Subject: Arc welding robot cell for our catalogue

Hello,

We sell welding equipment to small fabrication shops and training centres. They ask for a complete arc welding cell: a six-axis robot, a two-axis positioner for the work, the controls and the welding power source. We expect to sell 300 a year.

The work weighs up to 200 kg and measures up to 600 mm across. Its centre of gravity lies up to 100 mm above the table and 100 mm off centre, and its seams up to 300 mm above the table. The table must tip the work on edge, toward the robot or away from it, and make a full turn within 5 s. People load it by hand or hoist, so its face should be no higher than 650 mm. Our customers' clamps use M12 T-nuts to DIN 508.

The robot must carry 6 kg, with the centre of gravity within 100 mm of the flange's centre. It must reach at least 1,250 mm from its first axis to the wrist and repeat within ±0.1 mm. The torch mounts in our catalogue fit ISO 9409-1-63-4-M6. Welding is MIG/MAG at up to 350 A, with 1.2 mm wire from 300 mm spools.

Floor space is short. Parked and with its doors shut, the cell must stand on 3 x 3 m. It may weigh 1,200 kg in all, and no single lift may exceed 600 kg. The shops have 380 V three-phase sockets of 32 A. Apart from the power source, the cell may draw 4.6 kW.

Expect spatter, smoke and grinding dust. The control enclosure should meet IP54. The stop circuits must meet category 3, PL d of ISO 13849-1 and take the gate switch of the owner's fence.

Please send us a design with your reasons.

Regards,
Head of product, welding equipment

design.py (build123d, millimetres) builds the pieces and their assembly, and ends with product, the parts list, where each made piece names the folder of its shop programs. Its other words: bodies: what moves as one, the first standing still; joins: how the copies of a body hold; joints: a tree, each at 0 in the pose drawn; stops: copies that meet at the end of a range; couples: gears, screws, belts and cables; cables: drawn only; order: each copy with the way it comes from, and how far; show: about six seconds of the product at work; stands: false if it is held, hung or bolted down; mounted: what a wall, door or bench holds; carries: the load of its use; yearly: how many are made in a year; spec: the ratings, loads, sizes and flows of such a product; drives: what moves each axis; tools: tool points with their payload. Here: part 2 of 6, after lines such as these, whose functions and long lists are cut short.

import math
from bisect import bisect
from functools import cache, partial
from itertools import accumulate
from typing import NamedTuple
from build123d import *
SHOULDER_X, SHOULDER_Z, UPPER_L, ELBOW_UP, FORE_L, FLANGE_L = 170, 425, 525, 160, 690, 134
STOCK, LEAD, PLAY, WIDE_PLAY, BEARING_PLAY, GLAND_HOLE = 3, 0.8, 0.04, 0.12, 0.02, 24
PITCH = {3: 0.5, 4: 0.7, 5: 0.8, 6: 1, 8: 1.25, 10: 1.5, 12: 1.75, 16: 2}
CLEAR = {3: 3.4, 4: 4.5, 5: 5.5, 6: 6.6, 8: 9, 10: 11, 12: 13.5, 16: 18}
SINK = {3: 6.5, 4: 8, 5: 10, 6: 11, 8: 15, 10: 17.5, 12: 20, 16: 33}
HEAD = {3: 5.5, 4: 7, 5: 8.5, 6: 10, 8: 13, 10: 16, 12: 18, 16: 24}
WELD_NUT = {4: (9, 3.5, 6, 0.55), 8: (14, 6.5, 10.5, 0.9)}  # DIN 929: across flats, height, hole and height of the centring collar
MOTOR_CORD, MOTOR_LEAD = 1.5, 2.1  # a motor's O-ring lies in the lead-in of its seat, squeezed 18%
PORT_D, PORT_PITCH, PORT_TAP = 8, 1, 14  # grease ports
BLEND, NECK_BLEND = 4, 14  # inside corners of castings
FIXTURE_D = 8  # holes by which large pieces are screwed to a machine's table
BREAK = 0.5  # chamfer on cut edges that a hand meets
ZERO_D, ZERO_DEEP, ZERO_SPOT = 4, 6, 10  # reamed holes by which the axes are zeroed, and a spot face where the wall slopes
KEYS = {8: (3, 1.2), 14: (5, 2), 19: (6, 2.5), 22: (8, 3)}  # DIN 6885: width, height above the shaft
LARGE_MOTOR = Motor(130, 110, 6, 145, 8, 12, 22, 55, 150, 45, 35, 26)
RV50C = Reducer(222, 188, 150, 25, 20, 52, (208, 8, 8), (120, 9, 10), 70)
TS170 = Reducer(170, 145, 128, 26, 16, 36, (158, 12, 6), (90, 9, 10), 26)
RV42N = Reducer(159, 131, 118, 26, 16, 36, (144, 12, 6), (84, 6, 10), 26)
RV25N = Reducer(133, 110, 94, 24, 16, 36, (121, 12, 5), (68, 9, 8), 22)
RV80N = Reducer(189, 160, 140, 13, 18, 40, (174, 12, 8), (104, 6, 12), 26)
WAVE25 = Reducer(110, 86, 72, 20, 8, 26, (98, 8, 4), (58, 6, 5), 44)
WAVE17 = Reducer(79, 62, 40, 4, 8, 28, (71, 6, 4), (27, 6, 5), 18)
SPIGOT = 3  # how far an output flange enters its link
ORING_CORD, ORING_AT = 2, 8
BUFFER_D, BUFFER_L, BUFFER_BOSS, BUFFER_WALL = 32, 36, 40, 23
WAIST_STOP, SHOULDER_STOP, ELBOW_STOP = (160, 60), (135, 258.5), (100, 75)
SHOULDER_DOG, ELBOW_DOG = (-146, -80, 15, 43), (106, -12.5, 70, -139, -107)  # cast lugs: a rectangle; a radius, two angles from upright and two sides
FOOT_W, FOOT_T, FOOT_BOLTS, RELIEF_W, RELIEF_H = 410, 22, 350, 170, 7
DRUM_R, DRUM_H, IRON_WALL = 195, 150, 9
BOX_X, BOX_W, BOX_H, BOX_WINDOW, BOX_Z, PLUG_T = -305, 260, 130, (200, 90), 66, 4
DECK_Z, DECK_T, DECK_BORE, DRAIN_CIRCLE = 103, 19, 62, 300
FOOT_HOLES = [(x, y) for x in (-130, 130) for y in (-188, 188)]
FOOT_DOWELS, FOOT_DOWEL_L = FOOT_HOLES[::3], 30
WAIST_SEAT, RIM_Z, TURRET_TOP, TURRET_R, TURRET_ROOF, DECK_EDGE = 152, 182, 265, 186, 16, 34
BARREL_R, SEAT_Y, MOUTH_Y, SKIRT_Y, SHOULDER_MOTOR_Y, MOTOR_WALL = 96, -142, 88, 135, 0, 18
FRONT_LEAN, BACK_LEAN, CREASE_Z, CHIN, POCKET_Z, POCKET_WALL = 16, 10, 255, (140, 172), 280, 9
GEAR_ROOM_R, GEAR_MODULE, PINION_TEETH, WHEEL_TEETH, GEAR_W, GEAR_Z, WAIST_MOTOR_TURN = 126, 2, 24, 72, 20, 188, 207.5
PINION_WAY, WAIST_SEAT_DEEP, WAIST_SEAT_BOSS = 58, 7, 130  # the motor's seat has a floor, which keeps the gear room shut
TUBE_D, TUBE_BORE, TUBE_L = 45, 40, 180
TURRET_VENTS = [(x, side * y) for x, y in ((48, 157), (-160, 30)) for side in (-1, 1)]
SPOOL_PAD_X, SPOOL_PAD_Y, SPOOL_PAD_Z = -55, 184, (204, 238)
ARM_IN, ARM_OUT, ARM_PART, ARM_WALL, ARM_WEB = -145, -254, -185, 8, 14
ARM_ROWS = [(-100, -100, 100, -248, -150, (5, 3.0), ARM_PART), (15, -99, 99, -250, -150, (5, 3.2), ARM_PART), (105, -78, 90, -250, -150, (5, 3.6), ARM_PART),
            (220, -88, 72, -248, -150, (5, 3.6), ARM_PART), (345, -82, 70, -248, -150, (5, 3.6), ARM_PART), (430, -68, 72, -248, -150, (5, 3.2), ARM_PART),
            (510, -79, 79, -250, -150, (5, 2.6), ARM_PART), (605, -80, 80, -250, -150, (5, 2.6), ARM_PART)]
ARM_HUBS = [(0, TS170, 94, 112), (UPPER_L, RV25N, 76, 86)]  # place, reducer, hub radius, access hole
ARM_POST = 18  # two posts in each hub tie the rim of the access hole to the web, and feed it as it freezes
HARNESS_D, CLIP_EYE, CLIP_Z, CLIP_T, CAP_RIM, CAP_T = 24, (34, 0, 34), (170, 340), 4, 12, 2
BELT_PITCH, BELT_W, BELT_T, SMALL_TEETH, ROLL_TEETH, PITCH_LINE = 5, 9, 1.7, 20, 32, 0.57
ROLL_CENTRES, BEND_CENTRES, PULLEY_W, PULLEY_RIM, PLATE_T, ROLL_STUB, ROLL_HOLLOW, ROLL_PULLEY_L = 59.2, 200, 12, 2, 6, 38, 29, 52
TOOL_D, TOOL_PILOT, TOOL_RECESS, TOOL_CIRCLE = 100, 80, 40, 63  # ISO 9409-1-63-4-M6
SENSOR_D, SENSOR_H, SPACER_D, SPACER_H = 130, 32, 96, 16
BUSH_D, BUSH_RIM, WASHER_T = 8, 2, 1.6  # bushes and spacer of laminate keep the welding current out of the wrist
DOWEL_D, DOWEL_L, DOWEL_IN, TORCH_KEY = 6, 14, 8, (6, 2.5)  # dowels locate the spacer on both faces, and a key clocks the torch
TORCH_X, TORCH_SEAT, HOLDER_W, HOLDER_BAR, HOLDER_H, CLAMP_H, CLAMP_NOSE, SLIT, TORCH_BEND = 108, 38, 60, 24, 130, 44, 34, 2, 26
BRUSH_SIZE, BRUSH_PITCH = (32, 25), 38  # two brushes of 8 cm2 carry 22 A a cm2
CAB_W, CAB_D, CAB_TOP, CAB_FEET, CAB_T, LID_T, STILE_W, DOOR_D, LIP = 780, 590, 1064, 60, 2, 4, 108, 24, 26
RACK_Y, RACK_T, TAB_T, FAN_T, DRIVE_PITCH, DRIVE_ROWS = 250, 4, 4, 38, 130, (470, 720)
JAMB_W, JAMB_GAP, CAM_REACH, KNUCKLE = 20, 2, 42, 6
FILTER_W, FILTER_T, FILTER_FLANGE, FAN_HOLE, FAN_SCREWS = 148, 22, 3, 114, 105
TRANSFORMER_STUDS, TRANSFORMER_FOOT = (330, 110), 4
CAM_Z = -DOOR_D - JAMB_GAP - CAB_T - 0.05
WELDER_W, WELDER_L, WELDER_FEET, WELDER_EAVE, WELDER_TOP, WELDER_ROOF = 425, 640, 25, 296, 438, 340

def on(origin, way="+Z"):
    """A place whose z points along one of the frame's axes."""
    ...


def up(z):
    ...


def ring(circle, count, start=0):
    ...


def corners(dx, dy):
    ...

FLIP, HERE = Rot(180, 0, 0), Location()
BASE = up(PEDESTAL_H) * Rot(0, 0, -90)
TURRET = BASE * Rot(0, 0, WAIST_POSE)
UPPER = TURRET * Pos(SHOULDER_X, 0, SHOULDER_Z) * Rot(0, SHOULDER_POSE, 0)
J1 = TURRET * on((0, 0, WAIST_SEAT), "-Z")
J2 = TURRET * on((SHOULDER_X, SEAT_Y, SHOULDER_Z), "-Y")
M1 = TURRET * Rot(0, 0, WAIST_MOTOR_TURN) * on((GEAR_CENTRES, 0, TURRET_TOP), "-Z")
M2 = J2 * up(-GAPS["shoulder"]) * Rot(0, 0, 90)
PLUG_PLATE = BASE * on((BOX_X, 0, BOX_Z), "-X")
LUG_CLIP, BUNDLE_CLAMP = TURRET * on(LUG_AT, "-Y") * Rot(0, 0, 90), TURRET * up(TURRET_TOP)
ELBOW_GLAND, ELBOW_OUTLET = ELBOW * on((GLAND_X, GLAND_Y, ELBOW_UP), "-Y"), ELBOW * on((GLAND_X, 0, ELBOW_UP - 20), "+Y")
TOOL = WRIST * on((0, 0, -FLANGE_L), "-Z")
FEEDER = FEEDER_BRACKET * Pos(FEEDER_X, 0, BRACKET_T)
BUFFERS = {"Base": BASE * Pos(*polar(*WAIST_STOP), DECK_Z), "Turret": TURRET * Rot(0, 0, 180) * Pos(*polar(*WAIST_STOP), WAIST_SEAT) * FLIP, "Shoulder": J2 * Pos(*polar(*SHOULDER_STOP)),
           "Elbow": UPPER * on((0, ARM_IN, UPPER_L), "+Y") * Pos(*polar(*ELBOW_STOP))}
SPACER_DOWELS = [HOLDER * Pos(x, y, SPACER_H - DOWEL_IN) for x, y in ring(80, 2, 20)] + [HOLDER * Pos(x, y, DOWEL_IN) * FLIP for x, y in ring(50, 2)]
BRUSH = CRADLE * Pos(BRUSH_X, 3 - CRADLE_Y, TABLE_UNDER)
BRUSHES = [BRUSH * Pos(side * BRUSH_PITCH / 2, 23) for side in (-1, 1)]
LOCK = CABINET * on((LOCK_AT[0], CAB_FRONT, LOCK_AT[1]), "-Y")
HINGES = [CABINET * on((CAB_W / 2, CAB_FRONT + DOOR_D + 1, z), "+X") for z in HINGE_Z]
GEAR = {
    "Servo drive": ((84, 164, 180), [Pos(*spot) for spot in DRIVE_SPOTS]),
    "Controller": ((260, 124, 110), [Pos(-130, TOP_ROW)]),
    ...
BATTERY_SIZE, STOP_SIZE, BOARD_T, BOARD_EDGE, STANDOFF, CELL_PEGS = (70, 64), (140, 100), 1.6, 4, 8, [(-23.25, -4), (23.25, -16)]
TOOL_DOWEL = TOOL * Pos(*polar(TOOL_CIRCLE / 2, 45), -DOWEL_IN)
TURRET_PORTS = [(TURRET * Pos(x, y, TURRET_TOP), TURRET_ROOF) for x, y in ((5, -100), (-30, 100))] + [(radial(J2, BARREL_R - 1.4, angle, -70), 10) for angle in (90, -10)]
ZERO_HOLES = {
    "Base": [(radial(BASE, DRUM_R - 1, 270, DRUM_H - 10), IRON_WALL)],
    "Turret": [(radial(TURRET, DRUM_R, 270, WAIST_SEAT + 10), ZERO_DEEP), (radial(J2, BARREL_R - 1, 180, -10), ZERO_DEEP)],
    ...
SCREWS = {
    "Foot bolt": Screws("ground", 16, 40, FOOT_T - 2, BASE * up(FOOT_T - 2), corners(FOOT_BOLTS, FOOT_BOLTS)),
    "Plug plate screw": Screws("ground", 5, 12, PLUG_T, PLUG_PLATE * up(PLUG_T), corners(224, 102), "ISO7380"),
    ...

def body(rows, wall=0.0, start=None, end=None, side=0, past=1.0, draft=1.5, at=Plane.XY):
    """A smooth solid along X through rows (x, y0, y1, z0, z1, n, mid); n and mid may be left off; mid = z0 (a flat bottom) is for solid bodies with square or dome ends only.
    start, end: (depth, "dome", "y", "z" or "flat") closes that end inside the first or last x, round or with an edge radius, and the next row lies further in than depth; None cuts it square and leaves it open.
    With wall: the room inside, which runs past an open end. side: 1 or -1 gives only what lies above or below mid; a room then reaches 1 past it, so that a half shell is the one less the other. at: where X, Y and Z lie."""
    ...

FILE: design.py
# Sketches and features

def outline(points):
    """A face through (x, y) corners; a third number rounds that corner."""
    turns = []
    for a, b, c in zip(points[-1:] + points[:-1], points, points[1:] + points[:1]):
        p = Vector(b[:2])
        if len(b) < 3 or b[2] <= 0:
            turns.append((p, None, p))
            continue
        u, v = (Vector(a[:2]) - p).normalized(), (Vector(c[:2]) - p).normalized()
        half = math.acos(u.dot(v)) / 2
        turns.append((p + u * b[2] / math.tan(half), p + (u + v).normalized() * (b[2] / math.sin(half) - b[2]), p + v * b[2] / math.tan(half)))
    edges = []
    for (start, middle, end), following in zip(turns, turns[1:] + turns[:1]):
        edges += [Edge.make_three_point_arc(start, middle, end)] if middle is not None else []
        edges += [Edge.make_line(end, following[0])] if (following[0] - end).length > 1e-6 else []
    return Face(Wire(edges))


def rect(x0, x1, y0, y1, r=0):
    return [(x0, y0, r), (x1, y0, r), (x1, y1, r), (x0, y1, r)]


def centred(w, h, r=0):
    return rect(-w / 2, w / 2, -h / 2, h / 2, r)


def shifted(points, by, closed=True):
    """The same corners, moved to the left of their way: inward, if they run counterclockwise."""
    moved = []
    for k, b in enumerate(points):
        p = Vector(b[:2])
        u = (p - Vector(points[k - 1][:2])).normalized() if closed or k else None
        v = (Vector(points[(k + 1) % len(points)][:2]) - p).normalized() if closed or k < len(points) - 1 else u
        u = v if u is None else u
        q = p + Vector(-u.Y - v.Y, u.X + v.X) * by / (1 + u.dot(v))
        moved.append((q.X, q.Y, max(b[2] - math.copysign(1, u.cross(v).Z) * by, 0.5) if len(b) > 2 and b[2] else 0))
    return moved


def prism(points, z0, z1, at=HERE, mode=Mode.ADD):
    extrude((at * up(z0)) * outline(points), z1 - z0, dir=Plane(at).z_dir, mode=mode)


def tapered(points, levels, at=HERE, mode=Mode.ADD):
    """A drafted prism through (height, inset) levels."""
    add(Solid.make_loft([(at * up(z)) * outline(shifted(points, inset)).outer_wire() for z, inset in levels], ruled=True), mode=mode)


def spin(points, at=HERE, mode=Mode.ADD):
    """Revolves (radius, z) corners about the z of a place."""
    revolve((at * Rot(90, 0, 0)) * outline(points), Axis(at.position, Plane(at).z_dir), mode=mode)


def rod(d, z0, z1, at=HERE, spots=((0, 0),), mode=Mode.ADD):
    with Locations(*[at * Pos(x, y, (z0 + z1) / 2) for x, y in spots]):
        Cylinder(d / 2, abs(z1 - z0), mode=mode)


def cut(d, z0, z1, at=HERE, spots=((0, 0),)):
    rod(d, z0, z1, at, spots, Mode.SUBTRACT)


def shaft(d):
    """The radius of a spigot that slips into a bore of this size."""
    return (d - (PLAY if d < 120 else WIDE_PLAY)) / 2


def seat(d, depth, at=HERE, lead=LEAD):
    """A bore below a face, with its lead-in."""
    spin([(0, 1), (d / 2 + lead, 1), (d / 2 + lead, 0), (d / 2, -lead), (d / 2, -depth), (0, -depth)], at, Mode.SUBTRACT)


def fold(path, t, z0, z1, at=HERE, radius=None, mode=Mode.ADD):
    """Sheet of thickness t on the left of a path, bent at each corner; a third number is the path's own radius there."""
    radius, last = radius or t, len(path) - 1
    left = lambda a, b, c: (b[0] - a[0]) * (c[1] - b[1]) > (b[1] - a[1]) * (c[0] - b[0])
    path = [p if len(p) > 2 or k in (0, last) else (*p, radius + t * left(path[k - 1], p, path[k + 1])) for k, p in enumerate(path)]
    prism(path + shifted(path, t, closed=False)[::-1], z0, z1, at, mode)


def break_edges(part, *ways):
    """Chamfers the outline of the outermost flat face on each of these sides."""
    faces = [part.faces().filter_by(lambda f: f.geom_type == GeomType.PLANE and f.normal_at().dot(way) > 0.999).sort_by(Axis((0, 0, 0), way))[-1] for way in map(Vector, ways)]
    chamfer([edge for face in faces for edge in face.outer_wire().edges()], BREAK)


def within(place, other):
    """The other place, as a piece at this place sees it."""
    return place.inverse() * other


def clearance(name, place, sink=0, depth=None):
    """Passing holes for a set of screws, with counterbores of that height."""
    s = SCREWS[name]
    at = within(place, s.seat)
    cut(CLEAR[s.d], -(depth or s.grip) - 0.5, 0.5, at, s.spots)
    if sink:
        cut(SINK[s.d], 0, sink, at, s.spots)


def nut_holes(name, place):
    """Holes that centre the weld nuts of a set of screws."""
    s = SCREWS[name]
    cut(WELD_NUT[s.d][2], -s.grip - 0.5, 0.5, within(place, s.seat), s.spots)


def thread_depth(s):
    return s.length - s.grip + 2 * PITCH[s.d]


def tapped(name, place, through=0, spots=None):
    """Tapped holes for a set of screws: through that thickness, or blind with the drill's run-out."""
    s = SCREWS[name]
    at, depth, core = within(place, s.seat) * up(-s.grip), thread_depth(s), (s.d - PITCH[s.d]) / 2
    if through:
        return cut(s.d, -through - 0.5, 0.5, at, spots or s.spots)
    floor = -depth - 3 * PITCH[s.d]
    hole = Solid.revolve(Rot(90, 0, 0) * outline([(0, 0.5), (s.d / 2, 0.5), (s.d / 2, -depth), (core, -depth), (core, floor), (0, floor - core * math.tan(math.radians(20)))]), 360, Axis.Z)
    with Locations(*[at * Pos(x, y) for x, y in spots or s.spots]):
        add(hole, mode=Mode.SUBTRACT)


def grease_ports(ports, place):
    for at, wall in ports:
        cut(PORT_D, -PORT_TAP, 2, within(place, at))
        cut(PORT_D - PORT_PITCH, -wall - 4, 0, within(place, at))


def zero_holes(name, place):
    for at, depth in ZERO_HOLES[name]:
        cut(ZERO_D, -depth, 2, within(place, at))


def keyway(shaft, z0, z1, at=HERE):
    width, height = KEYS[shaft]
    prism(rect(-width / 2, width / 2, 0, shaft / 2 + height + 0.3), z0, z1, at, Mode.SUBTRACT)


def involute(module, teeth, backlash=0.1):
    """The outline of a 20 degree spur gear with a tooth on +x."""
    pitch, angle = module * teeth / 2, math.radians(20)
    base, tip, root = pitch * math.cos(angle), pitch + module, pitch - 1.25 * module
    inv = lambda a: math.tan(a) - a
    half = lambda r: (math.pi * module / 2 - backlash) / (2 * pitch) + inv(angle) - inv(math.acos(min(base / r, 1)))
    at = lambda r, a: Vector(r * math.cos(a), r * math.sin(a))
    radii, step, edges = [root + (tip - root) * k / 5 for k in range(6)], 2 * math.pi / teeth, []
    for a in (k * step for k in range(teeth)):
        edges += [Edge.make_spline([at(r, a - half(r)) for r in radii]), Edge.make_three_point_arc(at(tip, a - half(tip)), at(tip, a), at(tip, a + half(tip))),
                  Edge.make_spline([at(r, a + half(r)) for r in radii[::-1]]), Edge.make_three_point_arc(at(root, a + half(root)), at(root, a + step / 2), at(root, a + step - half(root)))]
    return Face(Wire(edges))


# Bought units

def turned(points):
    with BuildPart() as p:
        spin(points)
    return p.part


def bevelled(points, size=0.5):
    """A turned profile, counterclockwise, with a lead-in at every outside corner off the axis."""
    out = []
    for a, b, c in zip(points[-1:] + points[:-1], points, points[1:] + points[:1]):
        toward = lambda q: tuple(round(v + size * (w - v) / math.dist(b, q), 3) for v, w in zip(b, q))
        out += [toward(a), toward(c)] if b[0] and (b[0] - a[0]) * (c[1] - b[1]) > (b[1] - a[1]) * (c[0] - b[0]) else [b]
    return out


def make_screw(name):
    s = SCREWS[name]
    tip = min(0.6, 0.12 * s.d)
    with BuildPart() as p:
        spin([(0, -s.length), (s.d / 2 - tip, -s.length), (s.d / 2, tip - s.length), (s.d / 2, 0), (0, 0)])
        top = {"ISO4762": s.d, "ISO7380": 0.55 * s.d}.get(s.kind, 0)
        if s.kind == "ISO4762":
            spin([(0, 0), (HEAD[s.d] / 2, 0), (HEAD[s.d] / 2, 0.9 * top), (HEAD[s.d] / 2 - 0.1 * top, top), (0, top)])
        if s.kind == "ISO7380":
            r = min(0.95 * s.d, 5.25)
            spin([(0, 0), (r, 0), (r, 0.15 * top), (0.9 * r, 0.4 * top), (0.42 * r, top), (0, top)])
        if s.kind == "ISO4017":
            prism(ring({8: 13, 12: 18}[s.d] / math.cos(math.pi / 6), 6), 0, {8: 5.3, 12: 7.5}[s.d])
        else:
            prism(ring(s.d * {"ISO4762": 0.9, "ISO7380": 0.7, "ISO4026": 0.57}[s.kind], 6), top - s.d * (0.5 if s.kind == "ISO4762" else 0.35), top + 1, mode=Mode.SUBTRACT)
    return p.part


def screws(name):
    screw = make_screw(name)
    return [SCREWS[name].seat * Pos(x, y) * screw for x, y in SCREWS[name].spots]


def bought_threads(name, place, spots=None):
    """Holes in a bought unit for a set of screws."""
    s = SCREWS[name]
    cut(s.d, -s.grip - thread_depth(s), 0.01 - s.grip, within(place, s.seat), spots or s.spots)


def motor_section(m, less=0):
    """A square with its corners relieved for the screws."""
    h, n = m.size / 2 - less, m.circle / 8 ** 0.5 - HEAD[m.screw] / 2 - 0.8
    quarter = [(h, n, m.size / 40), (n, n, min(HEAD[m.screw] / 2, m.size / 14)), (n, h, m.size / 40)]
    return [(x * c - y * s, x * s + y * c, r) for c, s in ((1, 0), (0, 1), (-1, 0), (0, -1)) for x, y, r in quarter]


def plug_z(m):
    """Where the power plug and the encoder plug sit."""
    return -m.stator + m.plug * 0.8, -m.stator - m.brake - m.encoder / 2


def motor_plug(m, z, foot):
    """A keyed plug on its socket."""
    prism(rect(-m.plug / 2, m.plug / 2, foot - 3, m.size / 2 + m.plug * 0.3, 1), z - m.plug / 2, z + m.plug / 2)
    rod(m.plug * 0.9, m.size / 2, m.size / 2 + m.plug, on((0, 0, z), "+Y"))


def make_stator(m):
    clip = (m.circle / 2 + 1.2 * m.screw) * 2 ** 0.5 - m.size / 2
    with BuildPart() as p:
        prism([(x * c - y * s, x * s + y * c) for c, s in ((1, 0), (0, 1), (-1, 0), (0, -1)) for x, y in ((m.size / 2, min(clip, m.size / 2 - 1)), (min(clip, m.size / 2 - 1), m.size / 2))], -m.flange, 0)
        for z0, z1, less in ((-m.stator * 0.25, -m.flange, 0), (-m.stator * 0.7, -m.stator * 0.25, m.size / 80), (-m.stator, -m.stator * 0.7, 0)):
            prism(motor_section(m, less), z0, z1)
        spin([(0, 0), (shaft(m.pilot), 0), (shaft(m.pilot), m.pilot_h - 0.5), (m.pilot / 2 - 0.5, m.pilot_h), (0, m.pilot_h)])
        motor_plug(m, plug_z(m)[0], m.size / 2)
        cut(m.shaft + 0.06, -m.stator, m.pilot_h)
        cut(m.size / 2 + 1, -m.stator * 0.85, -m.stator * 0.15)
        cut(CLEAR[m.screw], -m.flange, 0, spots=ring(m.circle, 4, 45))
    return p.part


def make_brake(m):
    with BuildPart() as p:
        prism(motor_section(m, m.size / 60), -m.stator - m.brake, -m.stator)
        cut(m.shaft + 1, -m.stator - m.brake, -m.stator)
        cut(m.size * 0.6 + 2, -m.stator - 9, -m.stator - 4)
    return p.part


def make_encoder(m):
    top, r = -m.stator - m.brake, m.size * 0.42
    with BuildPart() as p:
        spin([(0, top - m.encoder), (r - 1, top - m.encoder, r / 6), (r, top), (0, top)])
        motor_plug(m, plug_z(m)[1], r - 1)
        cut(r * 1.4, top - m.encoder * 0.7, top)
    return p.part


def make_rotor(m):
    """Shaft with its key, magnets, brake disc and code disc."""
    width, height = KEYS[m.shaft]
    with BuildPart() as p:
        spin([(0, -m.stator - m.brake - 8), (m.shaft / 2, -m.stator - m.brake - 8), (m.shaft / 2, m.shaft_l - 0.5), (m.shaft / 2 - 0.5, m.shaft_l), (0, m.shaft_l)])
        rod(m.size / 2, 0.05 - m.stator * 0.85, -0.05 - m.stator * 0.15)
        rod(m.size * 0.6, -m.stator - 8.7, -m.stator - 4.3)
        rod(m.size * 0.5, -m.stator - m.brake - 8, -m.stator - m.brake - 6)
        prism(rect(0.01 - width / 2, width / 2 - 0.01, 0, m.shaft / 2 + height), m.shaft_l * 0.35, m.shaft_l - 2)
    return p.part


HOLLOW = {RV50C: 48, WAVE25: ROLL_HOLLOW}


def make_reducer_case(u):
    b, c, back = shaft(u.body), u.carrier / 2 + 0.03, -u.pilot_l
    groove = [(b, -ORING_AT - 1.35), (b - 1.58, -ORING_AT - 1.35), (b - 1.58, 1.35 - ORING_AT), (b, 1.35 - ORING_AT)] * (u.flange > 120)
    wall = [(c, back + 3), (u.bore / 2, back + 3), (u.bore / 2, back)] if u in (RV50C, WAVE25, WAVE17) else [(c, back)]
    with BuildPart() as p:
        spin([(b - 0.6, back), (b, back + 0.6), *groove, (b, 0), (u.flange / 2, 0), (u.flange / 2, u.flange_t), (b, u.flange_t), (b, u.face - 6), (c, u.face - 6), (c, u.flange_t), (c + 4, u.flange_t), (c + 4, 3), (c, 3), *wall])
        cut(CLEAR[u.ring[2]], 0, u.flange_t, spots=ring(*u.ring[:2], 180 / u.ring[1]))
    return p.part


def make_reducer_carrier(u):
    k, back, centre = (u.carrier - PLAY) / 2, 6 - u.pilot_l, HOLLOW.get(u, 0) / 2
    mouth = [(u.bore / 2, -3), (21, -3), (21, back)] if u in (TS170, RV42N, RV25N, RV80N) else [(u.bore / 2, back)]
    with BuildPart() as p:
        spin([(k, back), (k, 3.03), (k + 4, 3.03), (k + 4, u.flange_t - 0.03), (k, u.flange_t - 0.03), (k, u.face - 0.6), (k - 0.6, u.face), (centre, u.face), (centre, 12), (u.bore / 2, 12), *mouth])
        if u == RV80N:
            cut(CLEAR[u.out[2]], back, u.face, spots=ring(*u.out[:2]))
        else:
            cut(u.out[2], u.face - 2.3 * u.out[2], u.face, spots=ring(*u.out[:2]))
    return p.part


def make_input_gear(u, m, gap, name, place):
    """The reducer's input, keyed on the motor's shaft. Its teeth are not drawn."""
    hub, start = min(m.shaft + 16, 17.8 if u == WAVE17 else 99) / 2, m.pilot_h + 4
    with BuildPart() as p:
        rod(2 * hub, start, m.shaft_l + 6)
        rod(u.bore - 1, m.shaft_l, gap + 11)
        cut(m.shaft + 0.02, 0, m.shaft_l)
        keyway(m.shaft, 0, m.shaft_l)
        cut(SCREWS[name].d, -SCREWS[name].length - 1, 2, within(place, SCREWS[name].seat))
    return p.part


def input_journal(u):
    """The part of a belt- or gear-driven input that runs inside the reducer."""
    r, back = u.bore / 2 - 0.03, -u.pilot_l
    return [(r, back + 3.05), (r + 3, back + 3.05), (r + 3, back + 5.5), (r, back + 5.5), (r, 11)]


def make_waist_input():
    face, bore = WAIST_SEAT - GEAR_Z, HOLLOW[RV50C] / 2
    with BuildPart() as p:
        spin([(bore, face - 8), (30 - PLAY / 2, face - 8), (30 - PLAY / 2, face), (43, face), (43, face + 10), (RV50C.bore / 2 - 0.03, face + 10), *input_journal(RV50C), (bore, 11)])
        bought_threads("Waist gear screw", J1)
    return p.part


def make_roll_input():
    back, stub = -WAVE25.pilot_l - 6, (ROLL_STUB - PLAY) / 2
    return turned([(ROLL_HOLLOW / 2, back - 24), (stub, back - 24), (stub, back), (WAVE25.bore / 2 - 0.03, back), *input_journal(WAVE25), (ROLL_HOLLOW / 2, 11)])


def make_bend_input():
    back, (width, height) = -WAVE17.pilot_l - 1, KEYS[14]
    with BuildPart() as p:
        spin([(0, back - 14), (7, back - 14), (7, back), (WAVE17.bore / 2 - 0.03, back), *input_journal(WAVE17), (0, 11)])
        prism(rect(0.01 - width / 2, width / 2 - 0.01, 0, 7 + height), back - 13, back - 1)
    return p.part


def make_o_ring(u):
    with BuildPart() as p:
        with Locations(up(-ORING_AT)):
            Torus(u.body / 2 - 0.6, ORING_CORD / 2)
    return p.part


def make_motor_ring(m):
    tucked = MOTOR_LEAD * (1 - 0.5 ** 0.5)
    with BuildPart() as p:
        with Locations(up(tucked)):
            Torus(m.pilot / 2 + tucked, MOTOR_CORD / 2)
    return p.part


def make_grease_plug():
    with BuildPart() as p:
        rod(PORT_D, -8.5, -0.5)
        prism(ring(4.6, 6), -4.5, 0, mode=Mode.SUBTRACT)
    return p.part


def make_bearing_ring(size, outer):
    bore, outside, width = size
    middle = (bore + outside) / 4 - 1
    tongue = [(middle, 0), (middle, width * 0.3), (middle + 1.5, width * 0.3), (middle + 1.5, width * 0.7), (middle, width * 0.7), (middle, width)]
    if outer:
        return turned([(outside / 2, 0), (outside / 2, width), *[(r + 0.03, z + 0.03 * (k in (3, 4)) - 0.03 * (k in (1, 2))) for k, (r, z) in enumerate(tongue)][::-1]])
    return turned([(bore / 2, width), (bore / 2, 0), *tongue])


def make_shaft_seal():
    return turned([(DECK_BORE / 2 + 0.12, 0), (DECK_BORE / 2 + 0.12, 8), (DECK_BORE / 2 - 2.5, 8), (DECK_BORE / 2 - 2.5, 2), (TUBE_D / 2 + 2, 2), (TUBE_D / 2 + 2, 6), (TUBE_D / 2, 6), (TUBE_D / 2, 0)])


def pulley_r(teeth):
    return teeth * BELT_PITCH / (2 * math.pi) - PITCH_LINE


def make_belt(teeth, centres):
    """From the axis's pulley at the origin to the motor's on +x. Its teeth are not drawn."""
    def loop(add_r):
        a, b = pulley_r(teeth) + add_r, pulley_r(SMALL_TEETH) + add_r
        s, c = (a - b) / centres, math.sqrt(1 - ((a - b) / centres) ** 2)
        p = [(a * s, a * c), (a * s, -a * c), (centres + b * s, -b * c), (centres + b * s, b * c)]
        return Wire([Edge.make_three_point_arc(p[0], (-a, 0), p[1]), Edge.make_line(p[1], p[2]), Edge.make_three_point_arc(p[2], (centres + b, 0), p[3]), Edge.make_line(p[3], p[0])])

    with BuildPart() as p:
        extrude(Face(loop(BELT_T), [loop(0.01)]), BELT_W, dir=(0, 0, 1))
    return p.part


def make_gland(wall):
    """A cable gland whose slit shank snaps in behind a wall of this thickness."""
    r, barb = GLAND_HOLE / 2, -wall - 0.1
    with BuildPart() as p:
        spin([(0, barb - 5), (r - 1, barb - 5), (r + 0.6, barb), (r - 0.1, barb), (r - 0.1, 0), (r + 2, 0), (r + 2, 13), (10.5, 19), (0, 19)])
        prism(ring(34, 6), 0, 5)
        cut(18, barb - 5, 19)
        cut(21, barb - 5, 3)
        for turn in (0, 90):
            prism(centred(30, 2), barb - 5, 0, Rot(0, 0, turn), Mode.SUBTRACT)
    return p.part


def make_grommet(bore, z0, z1, leads):
    with BuildPart() as p:
        spin([(0, z0), (bore / 2 - 0.5, z0), (bore / 2 + 0.2, z0 + 1.5), (bore / 2 + 0.2, z1), (0, z1)])
        for x, y, d in leads:
            cut(d, z0, z1, spots=[(x, y)])
    return p.part


def make_harness_socket():
    """A flanged round connector with the conduit's plug on it."""
    with BuildPart() as p:
        spin([(0, -8), (15.4, -8), (15.85, -7), (15.85, 0), (18.5, 0), (18.5, 18), (13.5, 26), (0, 26)])
        prism(centred(44, 44, 5), 0, 3)
        clearance("Harness socket screw", ELBOW_GLAND)
    return p.part


def make_nut(d, flats, height):
    with BuildPart() as p:
        prism(ring(flats / math.cos(math.pi / 6), 6), 0, height)
        cut(d, 0, height)
    return p.part


def make_weld_nut(d):
    flats, height, hole, collar = WELD_NUT[d]
    with BuildPart() as p:
        add(make_nut(d, flats, height))
        rod(hole - 0.1, -collar, 0)
        cut(d, -collar, 0)
    return p.part


def make_earth_stud():
    return turned([(0, 0), (6, 0), (6, 3), (5, 3), (5, 8), (3, 8), (3, 14), (0, 14)])


def make_mains_plug():
    return turned([(0, 0), (14, 0), (17, 25), (32, 55), (32, 105), (28, 105), (28, 145), (0, 145)])


def make_insulating_bush():
    return turned([(3.1, 0), (7, 0), (7, -BUSH_RIM), (BUSH_D / 2 - 0.1, -BUSH_RIM), (BUSH_D / 2 - 0.1, 0.3 - BUSH_RIM - HOLDER_BAR), (3.1, 0.3 - BUSH_RIM - HOLDER_BAR)])


def make_dowel(d, length):
    return turned(bevelled([(0, 0), (d / 2, 0), (d / 2, length), (0, length)], d / 10))


def make_buffer():
    """Its screw clamps the steel bush, whose ends stand proud of the polyurethane."""
    r = BUFFER_D / 2
    return turned([(6.25, 0), (11, 0), (11, 1), (r, 1, 2), (r, BUFFER_L - 1, 2), (11, BUFFER_L - 1), (11, BUFFER_L), (6.25, BUFFER_L)])


def make_bundle_clamp():
    with BuildPart() as p:
        prism(rect(-8, 8, 28, 46), 0, 2)
        prism(rect(-8, 8, 28, 31), 0, 17)
        prism(rect(-8, 8, 0, 31), 5, 17)
        rod(TUBE_BORE + 6, 5, 17)
        cut(TUBE_BORE, 5, 17)
        clearance("Bundle clamp screw", BUNDLE_CLAMP)
    return p.part


def make_plug():
    """A keyed heavy-duty plug, size 10B, in its bulkhead housing with the locking lever. The leads inside are tied to the tongue of its grip frame."""
    with BuildPart() as p:
        prism(centred(43, 93, 4), 0, 4)
        prism(centred(33, 60, 2), -22, 0)
        prism(rect(-12, 12, -30, -28), -50, -22)
        tapered(centred(43, 73, 5), [(4, 0), (30, 0), (74, 3)])
        prism(centred(48, 24, 2), 14, 34)
        rod(28, 74, 92)
        cut(CLEAR[4], 0, 4, spots=SCREWS["Power plug screw"].spots)
    return p.part


def make_standoff():
    with BuildPart() as p:
        prism(ring(6.3, 6), 0, STANDOFF)
        rod(3, -4, 0)
        cut(3, STANDOFF - 6, STANDOFF)
    return p.part


def make_conduit_clip():
    with BuildPart() as p:
        prism(rect(-10, CLIP_EYE[0] + CLIP_T / 2, -10, 10), 0, CLIP_T)
        prism(rect(CLIP_EYE[0] - CLIP_T / 2, CLIP_EYE[0] + CLIP_T / 2, -10, 10), 0, CLIP_EYE[2])
        rod(HARNESS_D + 6, -10, 10, on(CLIP_EYE, "+Y"))
        cut(HARNESS_D + 0.4, -11, 11, on(CLIP_EYE, "+Y"))
        cut(CLEAR[6], 0, CLIP_T)
    return p.part


def make_collision_mount():
    r = SENSOR_D / 2
    with BuildPart() as p:
        spin([(0, 0), (TOOL_PILOT / 2, 0), (TOOL_PILOT / 2, -3), (r - 2, -3), (r, -1), (r, 12), (r - 1.5, 13), (r, 14), (r, SENSOR_H - 3), (r - 3, SENSOR_H), (0, SENSOR_H)])
        rod(14, r - 2, r + 42, Rot(0, 0, 62) * on((0, 0, 6), "+X"))  # the switch's plug
        clearance("Collision mount screw", TOOL, sink=SENSOR_H)
        bought_threads("Torch holder screw", TOOL)
        for at in (TOOL_DOWEL, *SPACER_DOWELS[:2]):
            cut(DOWEL_D + 0.02, DOWEL_IN, DOWEL_L + 1, within(TOOL, at))
    return p.part


TORCH_TOP, NECK_L, NOZZLE_AT, NOZZLE_L = 225, 62, 62, 78
NOZZLE = up(-NECK_L) * Rot(0, TORCH_BEND, 0) * FLIP


def make_torch_body():
    r, (width, height) = TORCH_SEAT / 2, TORCH_KEY
    with BuildPart() as p:
        spin([(0, 4), (10, 4), (10, -14), (13, -14), (14, -1), (r - 1, -1), (r, 0), (r, CLAMP_H), (23, CLAMP_H), (23, 128), (25, 128), (25, 142), (21, 142), (21, 178), (23, 178), (23, 190), (18, TORCH_TOP), (0, TORCH_TOP)])
        prism(rect(0.01 - width / 2, width / 2 - 0.01, 12, CLAMP_H - 2, 2.9), r - 2, r + height, on((0, 0, 0), "-X") * Rot(0, 0, 180))
    return p.part


def make_torch_neck():
    end = (NOZZLE * up(NOZZLE_AT)).position
    with BuildPart() as p:
        with BuildLine():
            FilletPolyline((0, 0, -14), (0, 0, -NECK_L), end, radius=110)
        with BuildSketch(Plane.XY.offset(-14)):
            Circle(10)
            Circle(3, mode=Mode.SUBTRACT)
        sweep()
        rod(20, -14, 1)
    return p.part


def make_torch_nozzle():
    """Gas nozzle round the diffuser and the M6 contact tip."""
    end = NOZZLE_AT + NOZZLE_L
    return turned([(0.7, NOZZLE_AT), (13, NOZZLE_AT), (13, end - 24), (10, end), (8, end), (10.5, end - 25), (10.5, NOZZLE_AT + 20), (4, NOZZLE_AT + 20), (4, end - 6), (2.5, end - 2), (0.7, end - 2)])


FEED_LINE = Pos(0, 0, 70) * Rot(0, -9, 0)  # the wire's way through the feeder
FEED_ROLLS = [FEED_LINE * on((x, 14, z), "+Y") for x in (-40, 34) for z in (-21, 21)]
FEED_KNOBS = [FEED_LINE * Pos(x, 0, 44) for x in (-78, 72)]


def make_feeder_frame():
    """Foot, gear box and motor of the four-roll feeder."""
    with BuildPart() as p:
        prism(rect(-150, 55, -40, 40, 6), 0, 14)
        prism([(-120, 14), (50, 14), (80, 50, 10), (70, 116, 15), (-110, 92, 15)], 14, 40, SIDEWAYS)
        spin([(0, 40), (38, 40), (38, 108), (34, 108), (34, 138, 8), (0, 138)], on((-30, 0, 64), "-Y"))
        prism(rect(-160, -108, 10, 62, 6), -40, -16, SIDEWAYS)  # gas valve and lead terminal
        bought_threads("Feeder screw", FEEDER)
    return p.part


def make_feeder_plate():
    with BuildPart() as p:
        prism([(-104, -36, 10), (104, -50, 14), (104, 44, 12), (-104, 44, 20)], -14, 14, FEED_LINE * SIDEWAYS)
        for x0, x1 in ((-100, -6), (2, 96)):
            prism(rect(x0, x1, 41.5, 44), -32, -14, FEED_LINE * SIDEWAYS)  # pressure arms
        spin([(0, 100), (14, 100), (14, 112), (22, 112), (22, 146), (0, 146)], FEED_LINE * on((0, 0, 0), "+X"))  # torch socket
        rod(18, -135, -100, FEED_LINE * on((0, 0, 0), "+X"))
    return p.part


def make_feed_roll():
    return turned([(0, 0), (20, 0), (20, 7), (19, 8), (20, 9), (20, 14), (9, 14), (9, 24, 2), (0, 24)])


def make_feed_knob():
    return turned([(0, 0), (6, 0), (6, 8), (15, 8), (13, 26, 4), (0, 26)])


def make_spool_hub():
    """Braked hub, 50 across, for a 300 wire spool, with its hand nut."""
    with BuildPart() as p:
        spin([(0, 0), (34, 0), (34, 30, 4), (25, 34), (25, 150), (22, 150), (22, 198, 5), (0, 198)])
        prism([(*q, 6) for pair in zip(ring(104, 6), ring(66, 6, 30)) for q in pair], 140, 168)
        cut(12, 0, 26)
    return p.part


def make_wire_guide():
    with BuildPart() as p:
        spin([(0, 0), (10, 0), (10, 55), (17, 60), (17, 105), (19, 105), (19, 165, 5), (0, 165)])
        cut(8, 0, 16)
    return p.part


def make_brush_holder():
    with BuildPart() as p:
        prism(rect(-42, 42, 0, 42, 3), -90, -18)
        for at in BRUSHES:
            prism(centred(*BRUSH_SIZE), -60, 0, within(BRUSH, at), Mode.SUBTRACT)
        bought_threads("Brush holder screw", BRUSH)
    return p.part


def make_block(points, z0, z1):
    with BuildPart() as p:
        prism(points, z0, z1)
    return p.part


def make_eye_bolt():
    with BuildPart() as p:
        spin([(0, -13), (4, -13), (4, 0), (10, 0), (8, 7), (0, 7)])
        with Locations(on((0, 0, 18), "+Y")):
            Torus(14, 4)
    return p.part


def make_foot():
    return turned([(0, -CAB_FEET), (28, -CAB_FEET), (26, 14 - CAB_FEET), (9, 22 - CAB_FEET), (9, 0), (4, 0), (4, 12), (0, 12)])


def make_panel_unit(head):
    """A unit for a 22 mm panel hole, by the profile of its head."""
    return turned([(0, -45), (10, -45), (10, -14), (11, -14), (11, 0), *head])


def make_main_switch():
    with BuildPart() as p:
        add(make_panel_unit([(14, 0), (14, 3), (0, 3)]))
        prism(centred(64, 64, 5), 0, 8)
        rod(44, 8, 16)
        prism(centred(12, 52, 5), 16, 34)
    return p.part


def make_frame_leaf():
    pin = on((0, 0, KNUCKLE), "+Y")
    with BuildPart() as p:
        prism(rect(2, 24, -26, 26), 0, 3)
        rod(11, -26, 26, pin)
        cut(11.4, -13, 13, pin)
        rod(5, -26, 26, pin)
        clearance("Side hinge screw", HINGES[0])
    return p.part


def make_door_leaf():
    pin = on((0, 0, KNUCKLE), "+Y")
    with BuildPart() as p:
        prism(rect(-22, -2, -26, 26), 0, 3)
        cut(11.4, -26, 26, pin)
        rod(11.4, -12.97, 12.97, pin)
        cut(5.06, -13, 13, pin)
        clearance("Door hinge screw", HINGES[0])
    return p.part


def make_lock():
    with BuildPart() as p:
        prism(centred(30, 104, 5), 0, 9)
        rod(18, CAM_Z + 0.05, 0)
        cut(14.06, CAM_Z, 9)
        bought_threads("Lock screw", LOCK)
    return p.part


def make_lock_handle():
    with BuildPart() as p:
        prism(rect(-9, 9, -44, 16, 4), 9.05, 16)
        rod(14, CAM_Z, 10)
        prism(centred(9.5, 9.5), CAM_Z - 1.5, CAM_Z)
        rod(13, 16, 17, spots=[(0, -30)])
        prism(rect(-1, 1, -34, -26), 11, 17, mode=Mode.SUBTRACT)  # keyhole
        bought_threads("Lock cam screw", LOCK)
    return p.part


def make_lock_cam():
    """Its ramps draw the door onto the gasket."""
    with BuildPart() as p:
        tapered(rect(-CAM_REACH, 0, -10, 10, 8), [(CAM_Z - 3, 0), (CAM_Z - 2.6, 0), (CAM_Z, 6)])
        prism(rect(-16, 11, -10, 10, 2), CAM_Z - 3, CAM_Z)
        prism(centred(9.56, 9.56), CAM_Z - 1.5, CAM_Z, mode=Mode.SUBTRACT)
        clearance("Lock cam screw", LOCK)
    return p.part


def make_module(name, fins=0):
    """A switchgear unit on two screw tabs, with its terminal strip."""
    w, h, depth = GEAR[name][0]
    with BuildPart() as p:
        prism(centred(w, h + 36), 0, TAB_T)
        prism(centred(w, h), TAB_T, depth)
        prism(rect(w * 0.1, w * 0.4, -h * 0.4, h * 0.4), depth, depth + 12)
        for k in range(fins):
            prism(rect(-w / 2 - 1, 14 - w / 2, -h, h), 14 + 14 * k, 22 + 14 * k, mode=Mode.SUBTRACT)
        cut(CLEAR[4], 0, TAB_T, spots=[(0, -h / 2 - 10), (0, h / 2 + 10)])
    return p.part


def make_fan():
    with BuildPart() as p:
        prism(centred(120, 120, 6), 0, FAN_T)
        cut(FAN_HOLE, 0, FAN_T)
        rod(44, 2, FAN_T - 2)
        for k in range(7):
            prism(rect(18, 58, -7, 7), 11, 13, Rot(0, 0, k * 360 / 7))
        cut(4, 0, 12, spots=corners(FAN_SCREWS, FAN_SCREWS))
    return p.part


def make_air_filter():
    """A louvred grille. The mat behind its louvres is not drawn"""
    with BuildPart() as p:
        prism(centred(FILTER_W, FILTER_W, 6), 0, FILTER_T)
        cut(FAN_HOLE + 10, 0, FILTER_T - 6)
        for y in range(-48, 49, 12):
            prism(rect(-44, 44, y - 4, y + 4, 2), 0, FILTER_T, mode=Mode.SUBTRACT)
        cut(CLEAR[4], 0, FILTER_T, spots=corners(FAN_SCREWS, FAN_SCREWS))
        cut(SINK[5], FILTER_FLANGE, FILTER_T, spots=corners(FAN_SCREWS, FAN_SCREWS))
    return p.part


def make_transformer():
    """Three coils on a laminated core, on two feet, with covered terminals on top."""
    with BuildPart() as p:
        for side in (-1, 1):
            prism(rect(-180, 180, side * 55 - 20, side * 55 + 20), 0, TRANSFORMER_FOOT)
        prism(centred(300, 78), 0, 255)
        for x in (-100, 0, 100):
            prism(rect(x - 48, x + 48, -70, 70, 22), 55, 200)
        prism(centred(200, 40), 255, 285)
        cut(CLEAR[10], 0, TRANSFORMER_FOOT, spots=corners(*TRANSFORMER_STUDS))
    return p.part


def make_pendant():
    with BuildPart() as p:
        prism(centred(320, 200, 40), 0, 66)
        fillet(p.edges().group_by(Axis.Z)[0] + p.edges().group_by(Axis.Z)[-1], 16)
        prism(rect(-120, 60, -65, 65, 4), 63, 70, mode=Mode.SUBTRACT)
        rod(34, 60, 84, spots=[(108, -45)])
    return p.part


WELDER_FRONT = -WELDER_L / 2
WELDER_SECTION = [(-WELDER_W / 2, WELDER_FEET, 6), (WELDER_W / 2, WELDER_FEET, 6), (WELDER_W / 2, WELDER_EAVE + 40, 60), (WELDER_ROOF / 2, WELDER_TOP, 24), (-WELDER_ROOF / 2, WELDER_TOP, 24), (-WELDER_W / 2, WELDER_EAVE + 40, 60)]
WELDER_PANEL = Pos(0, WELDER_FRONT - 22, WELDER_EAVE) * Rot(82, 0, 0)
*WELDER_SOCKETS, WELDER_PLUG = [on((x, WELDER_FRONT - 8, 240), "-Y") for x in (-112, 135, 12)]
WELDER_STUD = on((22, WELDER_FRONT - 8, 157), "-Y")
WELDER_KEYS = [(-126, y) for y in (88, 105, 122)] + [(x, y) for x in (82, 124, 168) for y in (46, 64)] + [(124, 28)]


def make_welder_case():
    with BuildPart() as p:
        prism(WELDER_SECTION, -WELDER_L / 2, WELDER_L / 2 - 12, SIDEWAYS)
        prism(shifted(WELDER_SECTION, 3), 4 - WELDER_L / 2, WELDER_L / 2, SIDEWAYS, Mode.SUBTRACT)
        for z in range(64, 180, 15):
            prism(rect(WELDER_FRONT + 90, WELDER_FRONT + 200, z, z + 8, 3), -WELDER_W, WELDER_W, on((0, 0, 0), "+X"), Mode.SUBTRACT)
    return p.part


def make_welder_front():
    side = on((0, 0, 0), "+X")
    with BuildPart() as p:
        prism(shifted(WELDER_SECTION, 1), WELDER_L / 2 - 12, WELDER_L / 2 + 30, SIDEWAYS)
        prism(rect(-300, 300, -10, 200), 0, 40, WELDER_PANEL, Mode.SUBTRACT)
        prism(rect(WELDER_FRONT - 40, WELDER_FRONT - 22, 0, WELDER_EAVE), -WELDER_W, WELDER_W, side, Mode.SUBTRACT)
        prism(rect(WELDER_FRONT - 40, WELDER_FRONT - 8, 0, WELDER_EAVE - 28), -185, 185, side, Mode.SUBTRACT)
        for z in range(48, 200, 19):
            prism(rect(-150, 150, z, z + 9, 4), WELDER_L / 2 - 4, WELDER_L / 2 + 20, SIDEWAYS, Mode.SUBTRACT)
    return p.part


def make_welder_display():
    with BuildPart() as p:
        prism(centred(92, 42, 4), 0, 4)
        prism(centred(76, 26, 1), 2, 4, mode=Mode.SUBTRACT)
    return p.part


def make_welder_stack():
    """Rectifier, capacitors, bridge on its heat sink, transformer and choke."""
    floor = WELDER_FEET + 3
    with BuildPart() as p:
        prism(centred(340, 560), floor, floor + 6)
        prism(rect(-160, -20, -200, 260), floor, 300)
        for y in (-160, 20):
            prism(rect(20, 160, y - 70, y + 70, 25), floor, 210)
        rod(70, floor, 190, spots=[(50, 190), (130, 190)])
    return p.part


def make_welder_handle():
    with BuildPart() as p:
        rod(22, -180, 180, on((0, WELDER_FRONT - 52, WELDER_EAVE - 12), "+X"))
        rod(16, 22, 50, on((0, WELDER_FRONT, WELDER_EAVE - 12), "-Y"), [(-165, 0), (165, 0)])
    return p.part


# The arm's castings. Each has an outer body and its rooms as they leave the sand, and is then machined.

SIDEWAYS = on((0, 0, 0), "-Y")  # sketches in X and Z; its z is -Y
UPRIGHT = Plane(x_dir=(0, 0, 1), z_dir=(0, 1, 0), origin=(0, 0, 0))  # rows that run up Z and part across Y


@cache
def base_outside():
    r, low = DRUM_R - IRON_WALL, -STOCK
    with BuildPart() as p:
        tapered(centred(FOOT_W, FOOT_W, 28), [(low, 0), (FOOT_T - 3, 0.6), (FOOT_T, 3)])
        spin([(0, 0), (DRUM_R + 9, 0), (DRUM_R + 9, FOOT_T - 1), (DRUM_R + 2, FOOT_T + 5, 8), (DRUM_R - 1, DRUM_H + STOCK), (0, DRUM_H + STOCK)])
        tapered(rect(BOX_X - STOCK - 2, -100, -BOX_W / 2, BOX_W / 2, 10), [(low, 0), (BOX_H - 4, 3), (BOX_H, 7)])
        fillet(p.edges(Select.NEW).filter_by(lambda e: e.center().Z > FOOT_T + 0.1), BLEND)
        spin([(0, DECK_Z + STOCK), (84, DECK_Z + STOCK), (94, DECK_Z - 3), (r - 1, DECK_Z - 3, 6), (r + 1, DRUM_H + 5), (0, DRUM_H + 5)], mode=Mode.SUBTRACT)
        spin([(0, -8), (BUFFER_BOSS / 2 - 1, -8), (BUFFER_BOSS / 2 - 3, STOCK), (0, STOCK)], within(BASE, BUFFERS["Base"]))
    return p.part

@cache
def base_room():
    """The hollow under the deck, the plug box, whose upper part follows the drum, and the way of the cable tube."""
    r, low, deck, half = DRUM_R - IRON_WALL, -STOCK - 1, DECK_Z - DECK_T, BOX_W / 2 - IRON_WALL
    with BuildPart() as attic:
        tapered(rect(BOX_X + 12, -120, -half, half, 8), [(deck - 10, 2.5), (BOX_H - IRON_WALL, 4)])
        spin([(0, 0), (DRUM_R, 0), (DRUM_R + 2, BOX_H), (0, BOX_H)], mode=Mode.SUBTRACT)
    with BuildPart() as p:
        spin([(0, low), (r + 1, low), (r - 1, deck + 5, 6), (95, deck + 5), (85, deck - 2), (DECK_BORE / 2 - 5, deck - 2), (DECK_BORE / 2 - 6.5, DECK_Z + 30), (0, DECK_Z + 30)])
        tapered(rect(BOX_X + 12, -120, -half, half, 8), [(low, 0), (deck - 6, 2)])
        add(attic.part)
        cut(BUFFER_BOSS - 6, -BUFFER_WALL, 0, within(BASE, BUFFERS["Base"]))
    return p.part


def make_base():
    plate = within(BASE, PLUG_PLATE)
    with BuildPart() as p:
        add(base_outside())
        add(base_room(), mode=Mode.SUBTRACT)
        cut(900, -10, 0)
        cut(900, DRUM_H, DRUM_H + 10)
        prism(rect(DRUM_R - 35, DRUM_R + 20, -RELIEF_W / 2, RELIEF_W / 2, 10), -1, RELIEF_H, mode=Mode.SUBTRACT)
        cut(200, DECK_Z, DECK_Z + 10)
        seat(RV50C.carrier, SPIGOT, up(DECK_Z))
        cut(150, DECK_Z - DECK_T - 5, DECK_Z - DECK_T)
        seat(DECK_BORE, 8, up(DECK_Z - SPIGOT))  # shaft seal 45 x 62 x 8
        cut(DECK_BORE - 6, 0, DECK_Z)
        prism(centred(400, 300), 0, 10, plate, Mode.SUBTRACT)
        prism(centred(*BOX_WINDOW, 10), -20, 1, plate, Mode.SUBTRACT)
        cut(FIXTURE_D, 0, DECK_Z + 10, spots=FOOT_HOLES[1:3] + ring(DRAIN_CIRCLE, 4, 45))
        cut(FIXTURE_D + 0.02, 0, DECK_Z, spots=FOOT_DOWELS)
        cut(BUFFER_BOSS, 0, 10, within(BASE, BUFFERS["Base"]))
        tapped("Base buffer screw", BASE, through=BUFFER_WALL)
        zero_holes("Base", BASE)
        clearance("Waist output screw", BASE)
        clearance("Foot bolt", BASE, sink=10)
        tapped("Plug plate screw", BASE, through=17)
    return p.part


def shoulder_side(inset=0, floor=None):
    """The shoulder from the side: the barrel, and two slopes down to the drum or to a floor."""
    r, top = BARREL_R - inset, SHOULDER_Z + BARREL_R - inset
    x = lambda z, side, lean: SHOULDER_X + side * r / math.cos(math.radians(lean)) + (z - SHOULDER_Z) * math.tan(math.radians(lean))
    crown = [(x(top, 1, FRONT_LEAN), top, r), (x(top, -1, BACK_LEAN), top, r)]
    if floor:
        return [(x(floor, 1, FRONT_LEAN), floor, 16), *crown, (x(floor, -1, BACK_LEAN), floor, 16)]
    return [(CHIN[0] - inset * 1.4, CHIN[1]), (x(CREASE_Z, 1, FRONT_LEAN), CREASE_Z, 50 - inset), *crown, (x(CHIN[1], -1, BACK_LEAN), CHIN[1])]


SKIRT = [(MOUTH_Y, 600), (MOUTH_Y, 385, 80), (SKIRT_Y, 268), (SKIRT_Y - 25, 170), (200, 170), (200, 600)]  # what is cut off the shoulder's near side, from the front


@cache
def turret_outside():
    low, top = WAIST_SEAT - STOCK, TURRET_TOP + 2
    with BuildPart() as shoulder:
        tapered(shoulder_side(), [(-SKIRT_Y - 5, 2.6), (0, 0), (-SEAT_Y + STOCK, 2.8)], SIDEWAYS)
        prism(SKIRT, 0, 320, on((0, 0, 0), "+X"), Mode.SUBTRACT)
    with BuildPart() as p:
        spin([(0, low), (DRUM_R, low), (DRUM_R, RIM_Z - 4, 5), (TURRET_R, RIM_Z + 3, 5), (TURRET_R - 3, top + 4.5, 16), (0, top + 4.5)])
        prism([(-200, top), (0, top + 4), (200, top), (200, top + 9), (-200, top + 9)], -200, 200, on((0, 0, 0), "+X"), Mode.SUBTRACT)
        add(shoulder.part)
        tapered(rect(SPOOL_PAD_X - 18, SPOOL_PAD_X + 18, SPOOL_PAD_Z[0] - 11, SPOOL_PAD_Z[1] + 11, 10), [(-SPOOL_PAD_Y - STOCK, 0), (-150, -1.5)], SIDEWAYS)
        tapered(rect(60, 112, RIM_Z + 8, RIM_Z + 58, 14), [(120, -3), (198, 0), (204, 5)], SIDEWAYS)  # lug for the conduit
    return p.part


@cache
def turret_rooms():
    """The hollow under the deck with the waist's gear room, and the shoulder's gear room with the motor's pocket."""
    low, roof, barrel = WAIST_SEAT - STOCK - 1, TURRET_TOP - TURRET_ROOF, on((SHOULDER_X, 0, SHOULDER_Z), "+Y")
    bore, r = RV50C.body / 2 - STOCK, BARREL_R - POCKET_WALL - 1
    with BuildPart() as riser:
        prism(shoulder_side(IRON_WALL + 3), MOTOR_WALL - 6, -SEAT_Y - IRON_WALL, SIDEWAYS)
        prism(shoulder_side(IRON_WALL + 3), -SKIRT_Y, -4, SIDEWAYS)
        prism(shifted(SKIRT, -IRON_WALL - 2), 0, 320, on((0, 0, 0), "+X"), Mode.SUBTRACT)
        prism(rect(0, 320, 0, SKIRT_Y), POCKET_Z - IRON_WALL - 2, 600, mode=Mode.SUBTRACT)
        cut(2 * BARREL_R - 4, -200, 200, barrel)
        cut(2 * (GEAR_ROOM_R + IRON_WALL + 2), 0, TURRET_TOP - 3)
        cut(BUFFER_BOSS, -BUFFER_WALL, 0, within(TURRET, BUFFERS["Shoulder"]))
    with BuildPart() as below:
        spin([(RV50C.flange / 2 + 5, low), (TURRET_R - IRON_WALL, low), (TURRET_R - IRON_WALL, RIM_Z), (TURRET_R - IRON_WALL - 3, roof + 6, 8), (GEAR_ROOM_R + IRON_WALL, roof + 6, 8),
              (GEAR_ROOM_R + IRON_WALL, RIM_Z - 6, 6), (RV50C.flange / 2 + 7, RIM_Z - 14, 6)])
        cut(WAIST_SEAT_BOSS, 0, TURRET_ROOF, within(TURRET, M1))
        prism(rect(-50, 30, -BUFFER_BOSS / 2, BUFFER_BOSS / 2), -BUFFER_WALL, STOCK + 2, within(TURRET, BUFFERS["Turret"]) * Rot(0, 0, -WAIST_STOP[1]), Mode.SUBTRACT)
        add(riser.part)
        spin([(0, low), (bore, low), (bore, RIM_Z - 2), (GEAR_ROOM_R, RIM_Z + 1, 6), (GEAR_ROOM_R, roof, 8), (0, roof)])
    with BuildPart() as across:
        reducer, motor = TS170.body / 2 - STOCK, LARGE_MOTOR.pilot / 2 - STOCK
        spin([(0, SEAT_Y - STOCK - 1), (reducer, SEAT_Y - STOCK - 1), (reducer, SEAT_Y + 24), (r - 2, SEAT_Y + 34, 6), (r, -MOTOR_WALL, 6), (motor, -MOTOR_WALL), (motor, STOCK + 1), (0, STOCK + 1)], barrel)
        prism(shoulder_side(POCKET_WALL, POCKET_Z), -SKIRT_Y - 10, -SHOULDER_MOTOR_Y - STOCK, SIDEWAYS)
    return below.part, across.part


SPOOL_PAD = rect(SPOOL_PAD_X - 26, SPOOL_PAD_X + 26, RIM_Z, TURRET_TOP, 9)


def make_turret():
    waist, shoulder, motor = within(TURRET, J1), within(TURRET, J2), within(TURRET, M2) * FLIP
    with BuildPart() as p:
        add(turret_outside())
        add(turret_rooms(), mode=Mode.SUBTRACT)
        cut(500, 0, 10, waist)
        seat(RV50C.body, RIM_Z - WAIST_SEAT + 1, waist)
        prism(rect(-220, DECK_EDGE, -220, 220), TURRET_TOP, TURRET_TOP + 10, mode=Mode.SUBTRACT)
        seat(LARGE_MOTOR.pilot, WAIST_SEAT_DEEP, within(TURRET, M1) * FLIP, MOTOR_LEAD)
        cut(PINION_WAY, 0, TURRET_ROOF + 5, within(TURRET, M1))
        seat(TUBE_D + 1, TURRET_ROOF + 1, up(TURRET_TOP))
        cut(2 * BARREL_R + 24, 0, 10, shoulder)
        seat(TS170.body, 28, shoulder)
        cut(166, 0, 10, motor)
        seat(LARGE_MOTOR.pilot, MOTOR_WALL + 1, motor, MOTOR_LEAD)
        prism(SPOOL_PAD, -SPOOL_PAD_Y - 10, -SPOOL_PAD_Y, SIDEWAYS, Mode.SUBTRACT)
        cut(FIXTURE_D, TURRET_TOP - 30, TURRET_TOP + 10, spots=TURRET_VENTS)
        cut(70, 0, 10, within(TURRET, LUG_CLIP))
        cut(BUFFER_BOSS, 0, 10, within(TURRET, BUFFERS["Shoulder"]))
        grease_ports(TURRET_PORTS, TURRET)
        zero_holes("Turret", TURRET)
        for name in ("Turret buffer screw", "Shoulder buffer screw"):
            tapped(name, TURRET, through=BUFFER_WALL)
        for name in ("Waist case screw", "Shoulder case screw", "Bundle clamp screw", "Lug clip screw"):
            tapped(name, TURRET)
        tapped("Waist motor screw", TURRET, through=TURRET_ROOF + 8)
        tapped("Shoulder motor screw", TURRET, through=MOTOR_WALL)
        tapped("Spool arm screw", TURRET, through=22)
    return p.part


ARM_ENDS = dict(start=(100, "z"), end=(80, "z"), at=UPRIGHT)


@cache
def upper_arm_outside():
    with BuildPart() as p:
        add(body(ARM_ROWS, **ARM_ENDS))
        for z, unit, hub, hole in ARM_HUBS:
            at, floor, r = on((0, 0, z), "+Y"), SEAT_Y - unit.face + SPIGOT + 2, unit.flange / 2 + 1
            spin([(0, ARM_PART), (hub + 1, ARM_PART), (hub, ARM_IN + 2), (0, ARM_IN + 2)], at)
            fillet(p.edges(Select.NEW), BLEND)
            spin([(0, ARM_OUT - 2), (hole / 2 + CAP_RIM + 1, ARM_OUT - 2), (hole / 2 + CAP_RIM + 3, ARM_OUT + 36), (0, ARM_OUT + 36)], at)
            fillet(p.edges(Select.NEW), BLEND)
            spin([(0, floor), (r - 2, floor), (r, ARM_IN + 3), (0, ARM_IN + 3)], at, Mode.SUBTRACT)
        for z in CLIP_Z:
            spin([(0, ARM_OUT - 2), (16, ARM_OUT - 2), (20, ARM_OUT + 12), (0, ARM_OUT + 12)], on((0, 0, z), "+Y"))
            fillet(p.edges(Select.NEW), BLEND)
        spin([(0, -14), (BUFFER_BOSS / 2 - 3, -14), (BUFFER_BOSS / 2 - 5, 2), (0, 2)], within(UPPER, BUFFERS["Elbow"]))
        tapered(rect(*SHOULDER_DOG, 6), [(-ARM_PART - 30, 1), (-ARM_PART, 0), (-ARM_PART + 12, 0.5)], SIDEWAYS)
    return p.part


@cache
def upper_arm_room():
    with BuildPart() as p:
        add(body(ARM_ROWS, ARM_WALL, **ARM_ENDS))
        for z, unit, hub, hole in ARM_HUBS:
            at, web = on((0, 0, z), "+Y"), SEAT_Y - unit.face - ARM_WEB - 2
            cut(2 * hub + 4, web, 0, at)
            cut(hole + 2 * CAP_RIM, ARM_OUT, ARM_OUT + 16, at)
            cut(ARM_POST, ARM_OUT, web, at, ring(hole + ARM_POST + 1, 2, 90))
            rod(hole, ARM_OUT - 3, web - 10, at)
        cut(BUFFER_BOSS - 4, -BUFFER_WALL, 0, within(UPPER, BUFFERS["Elbow"]))
    return p.part
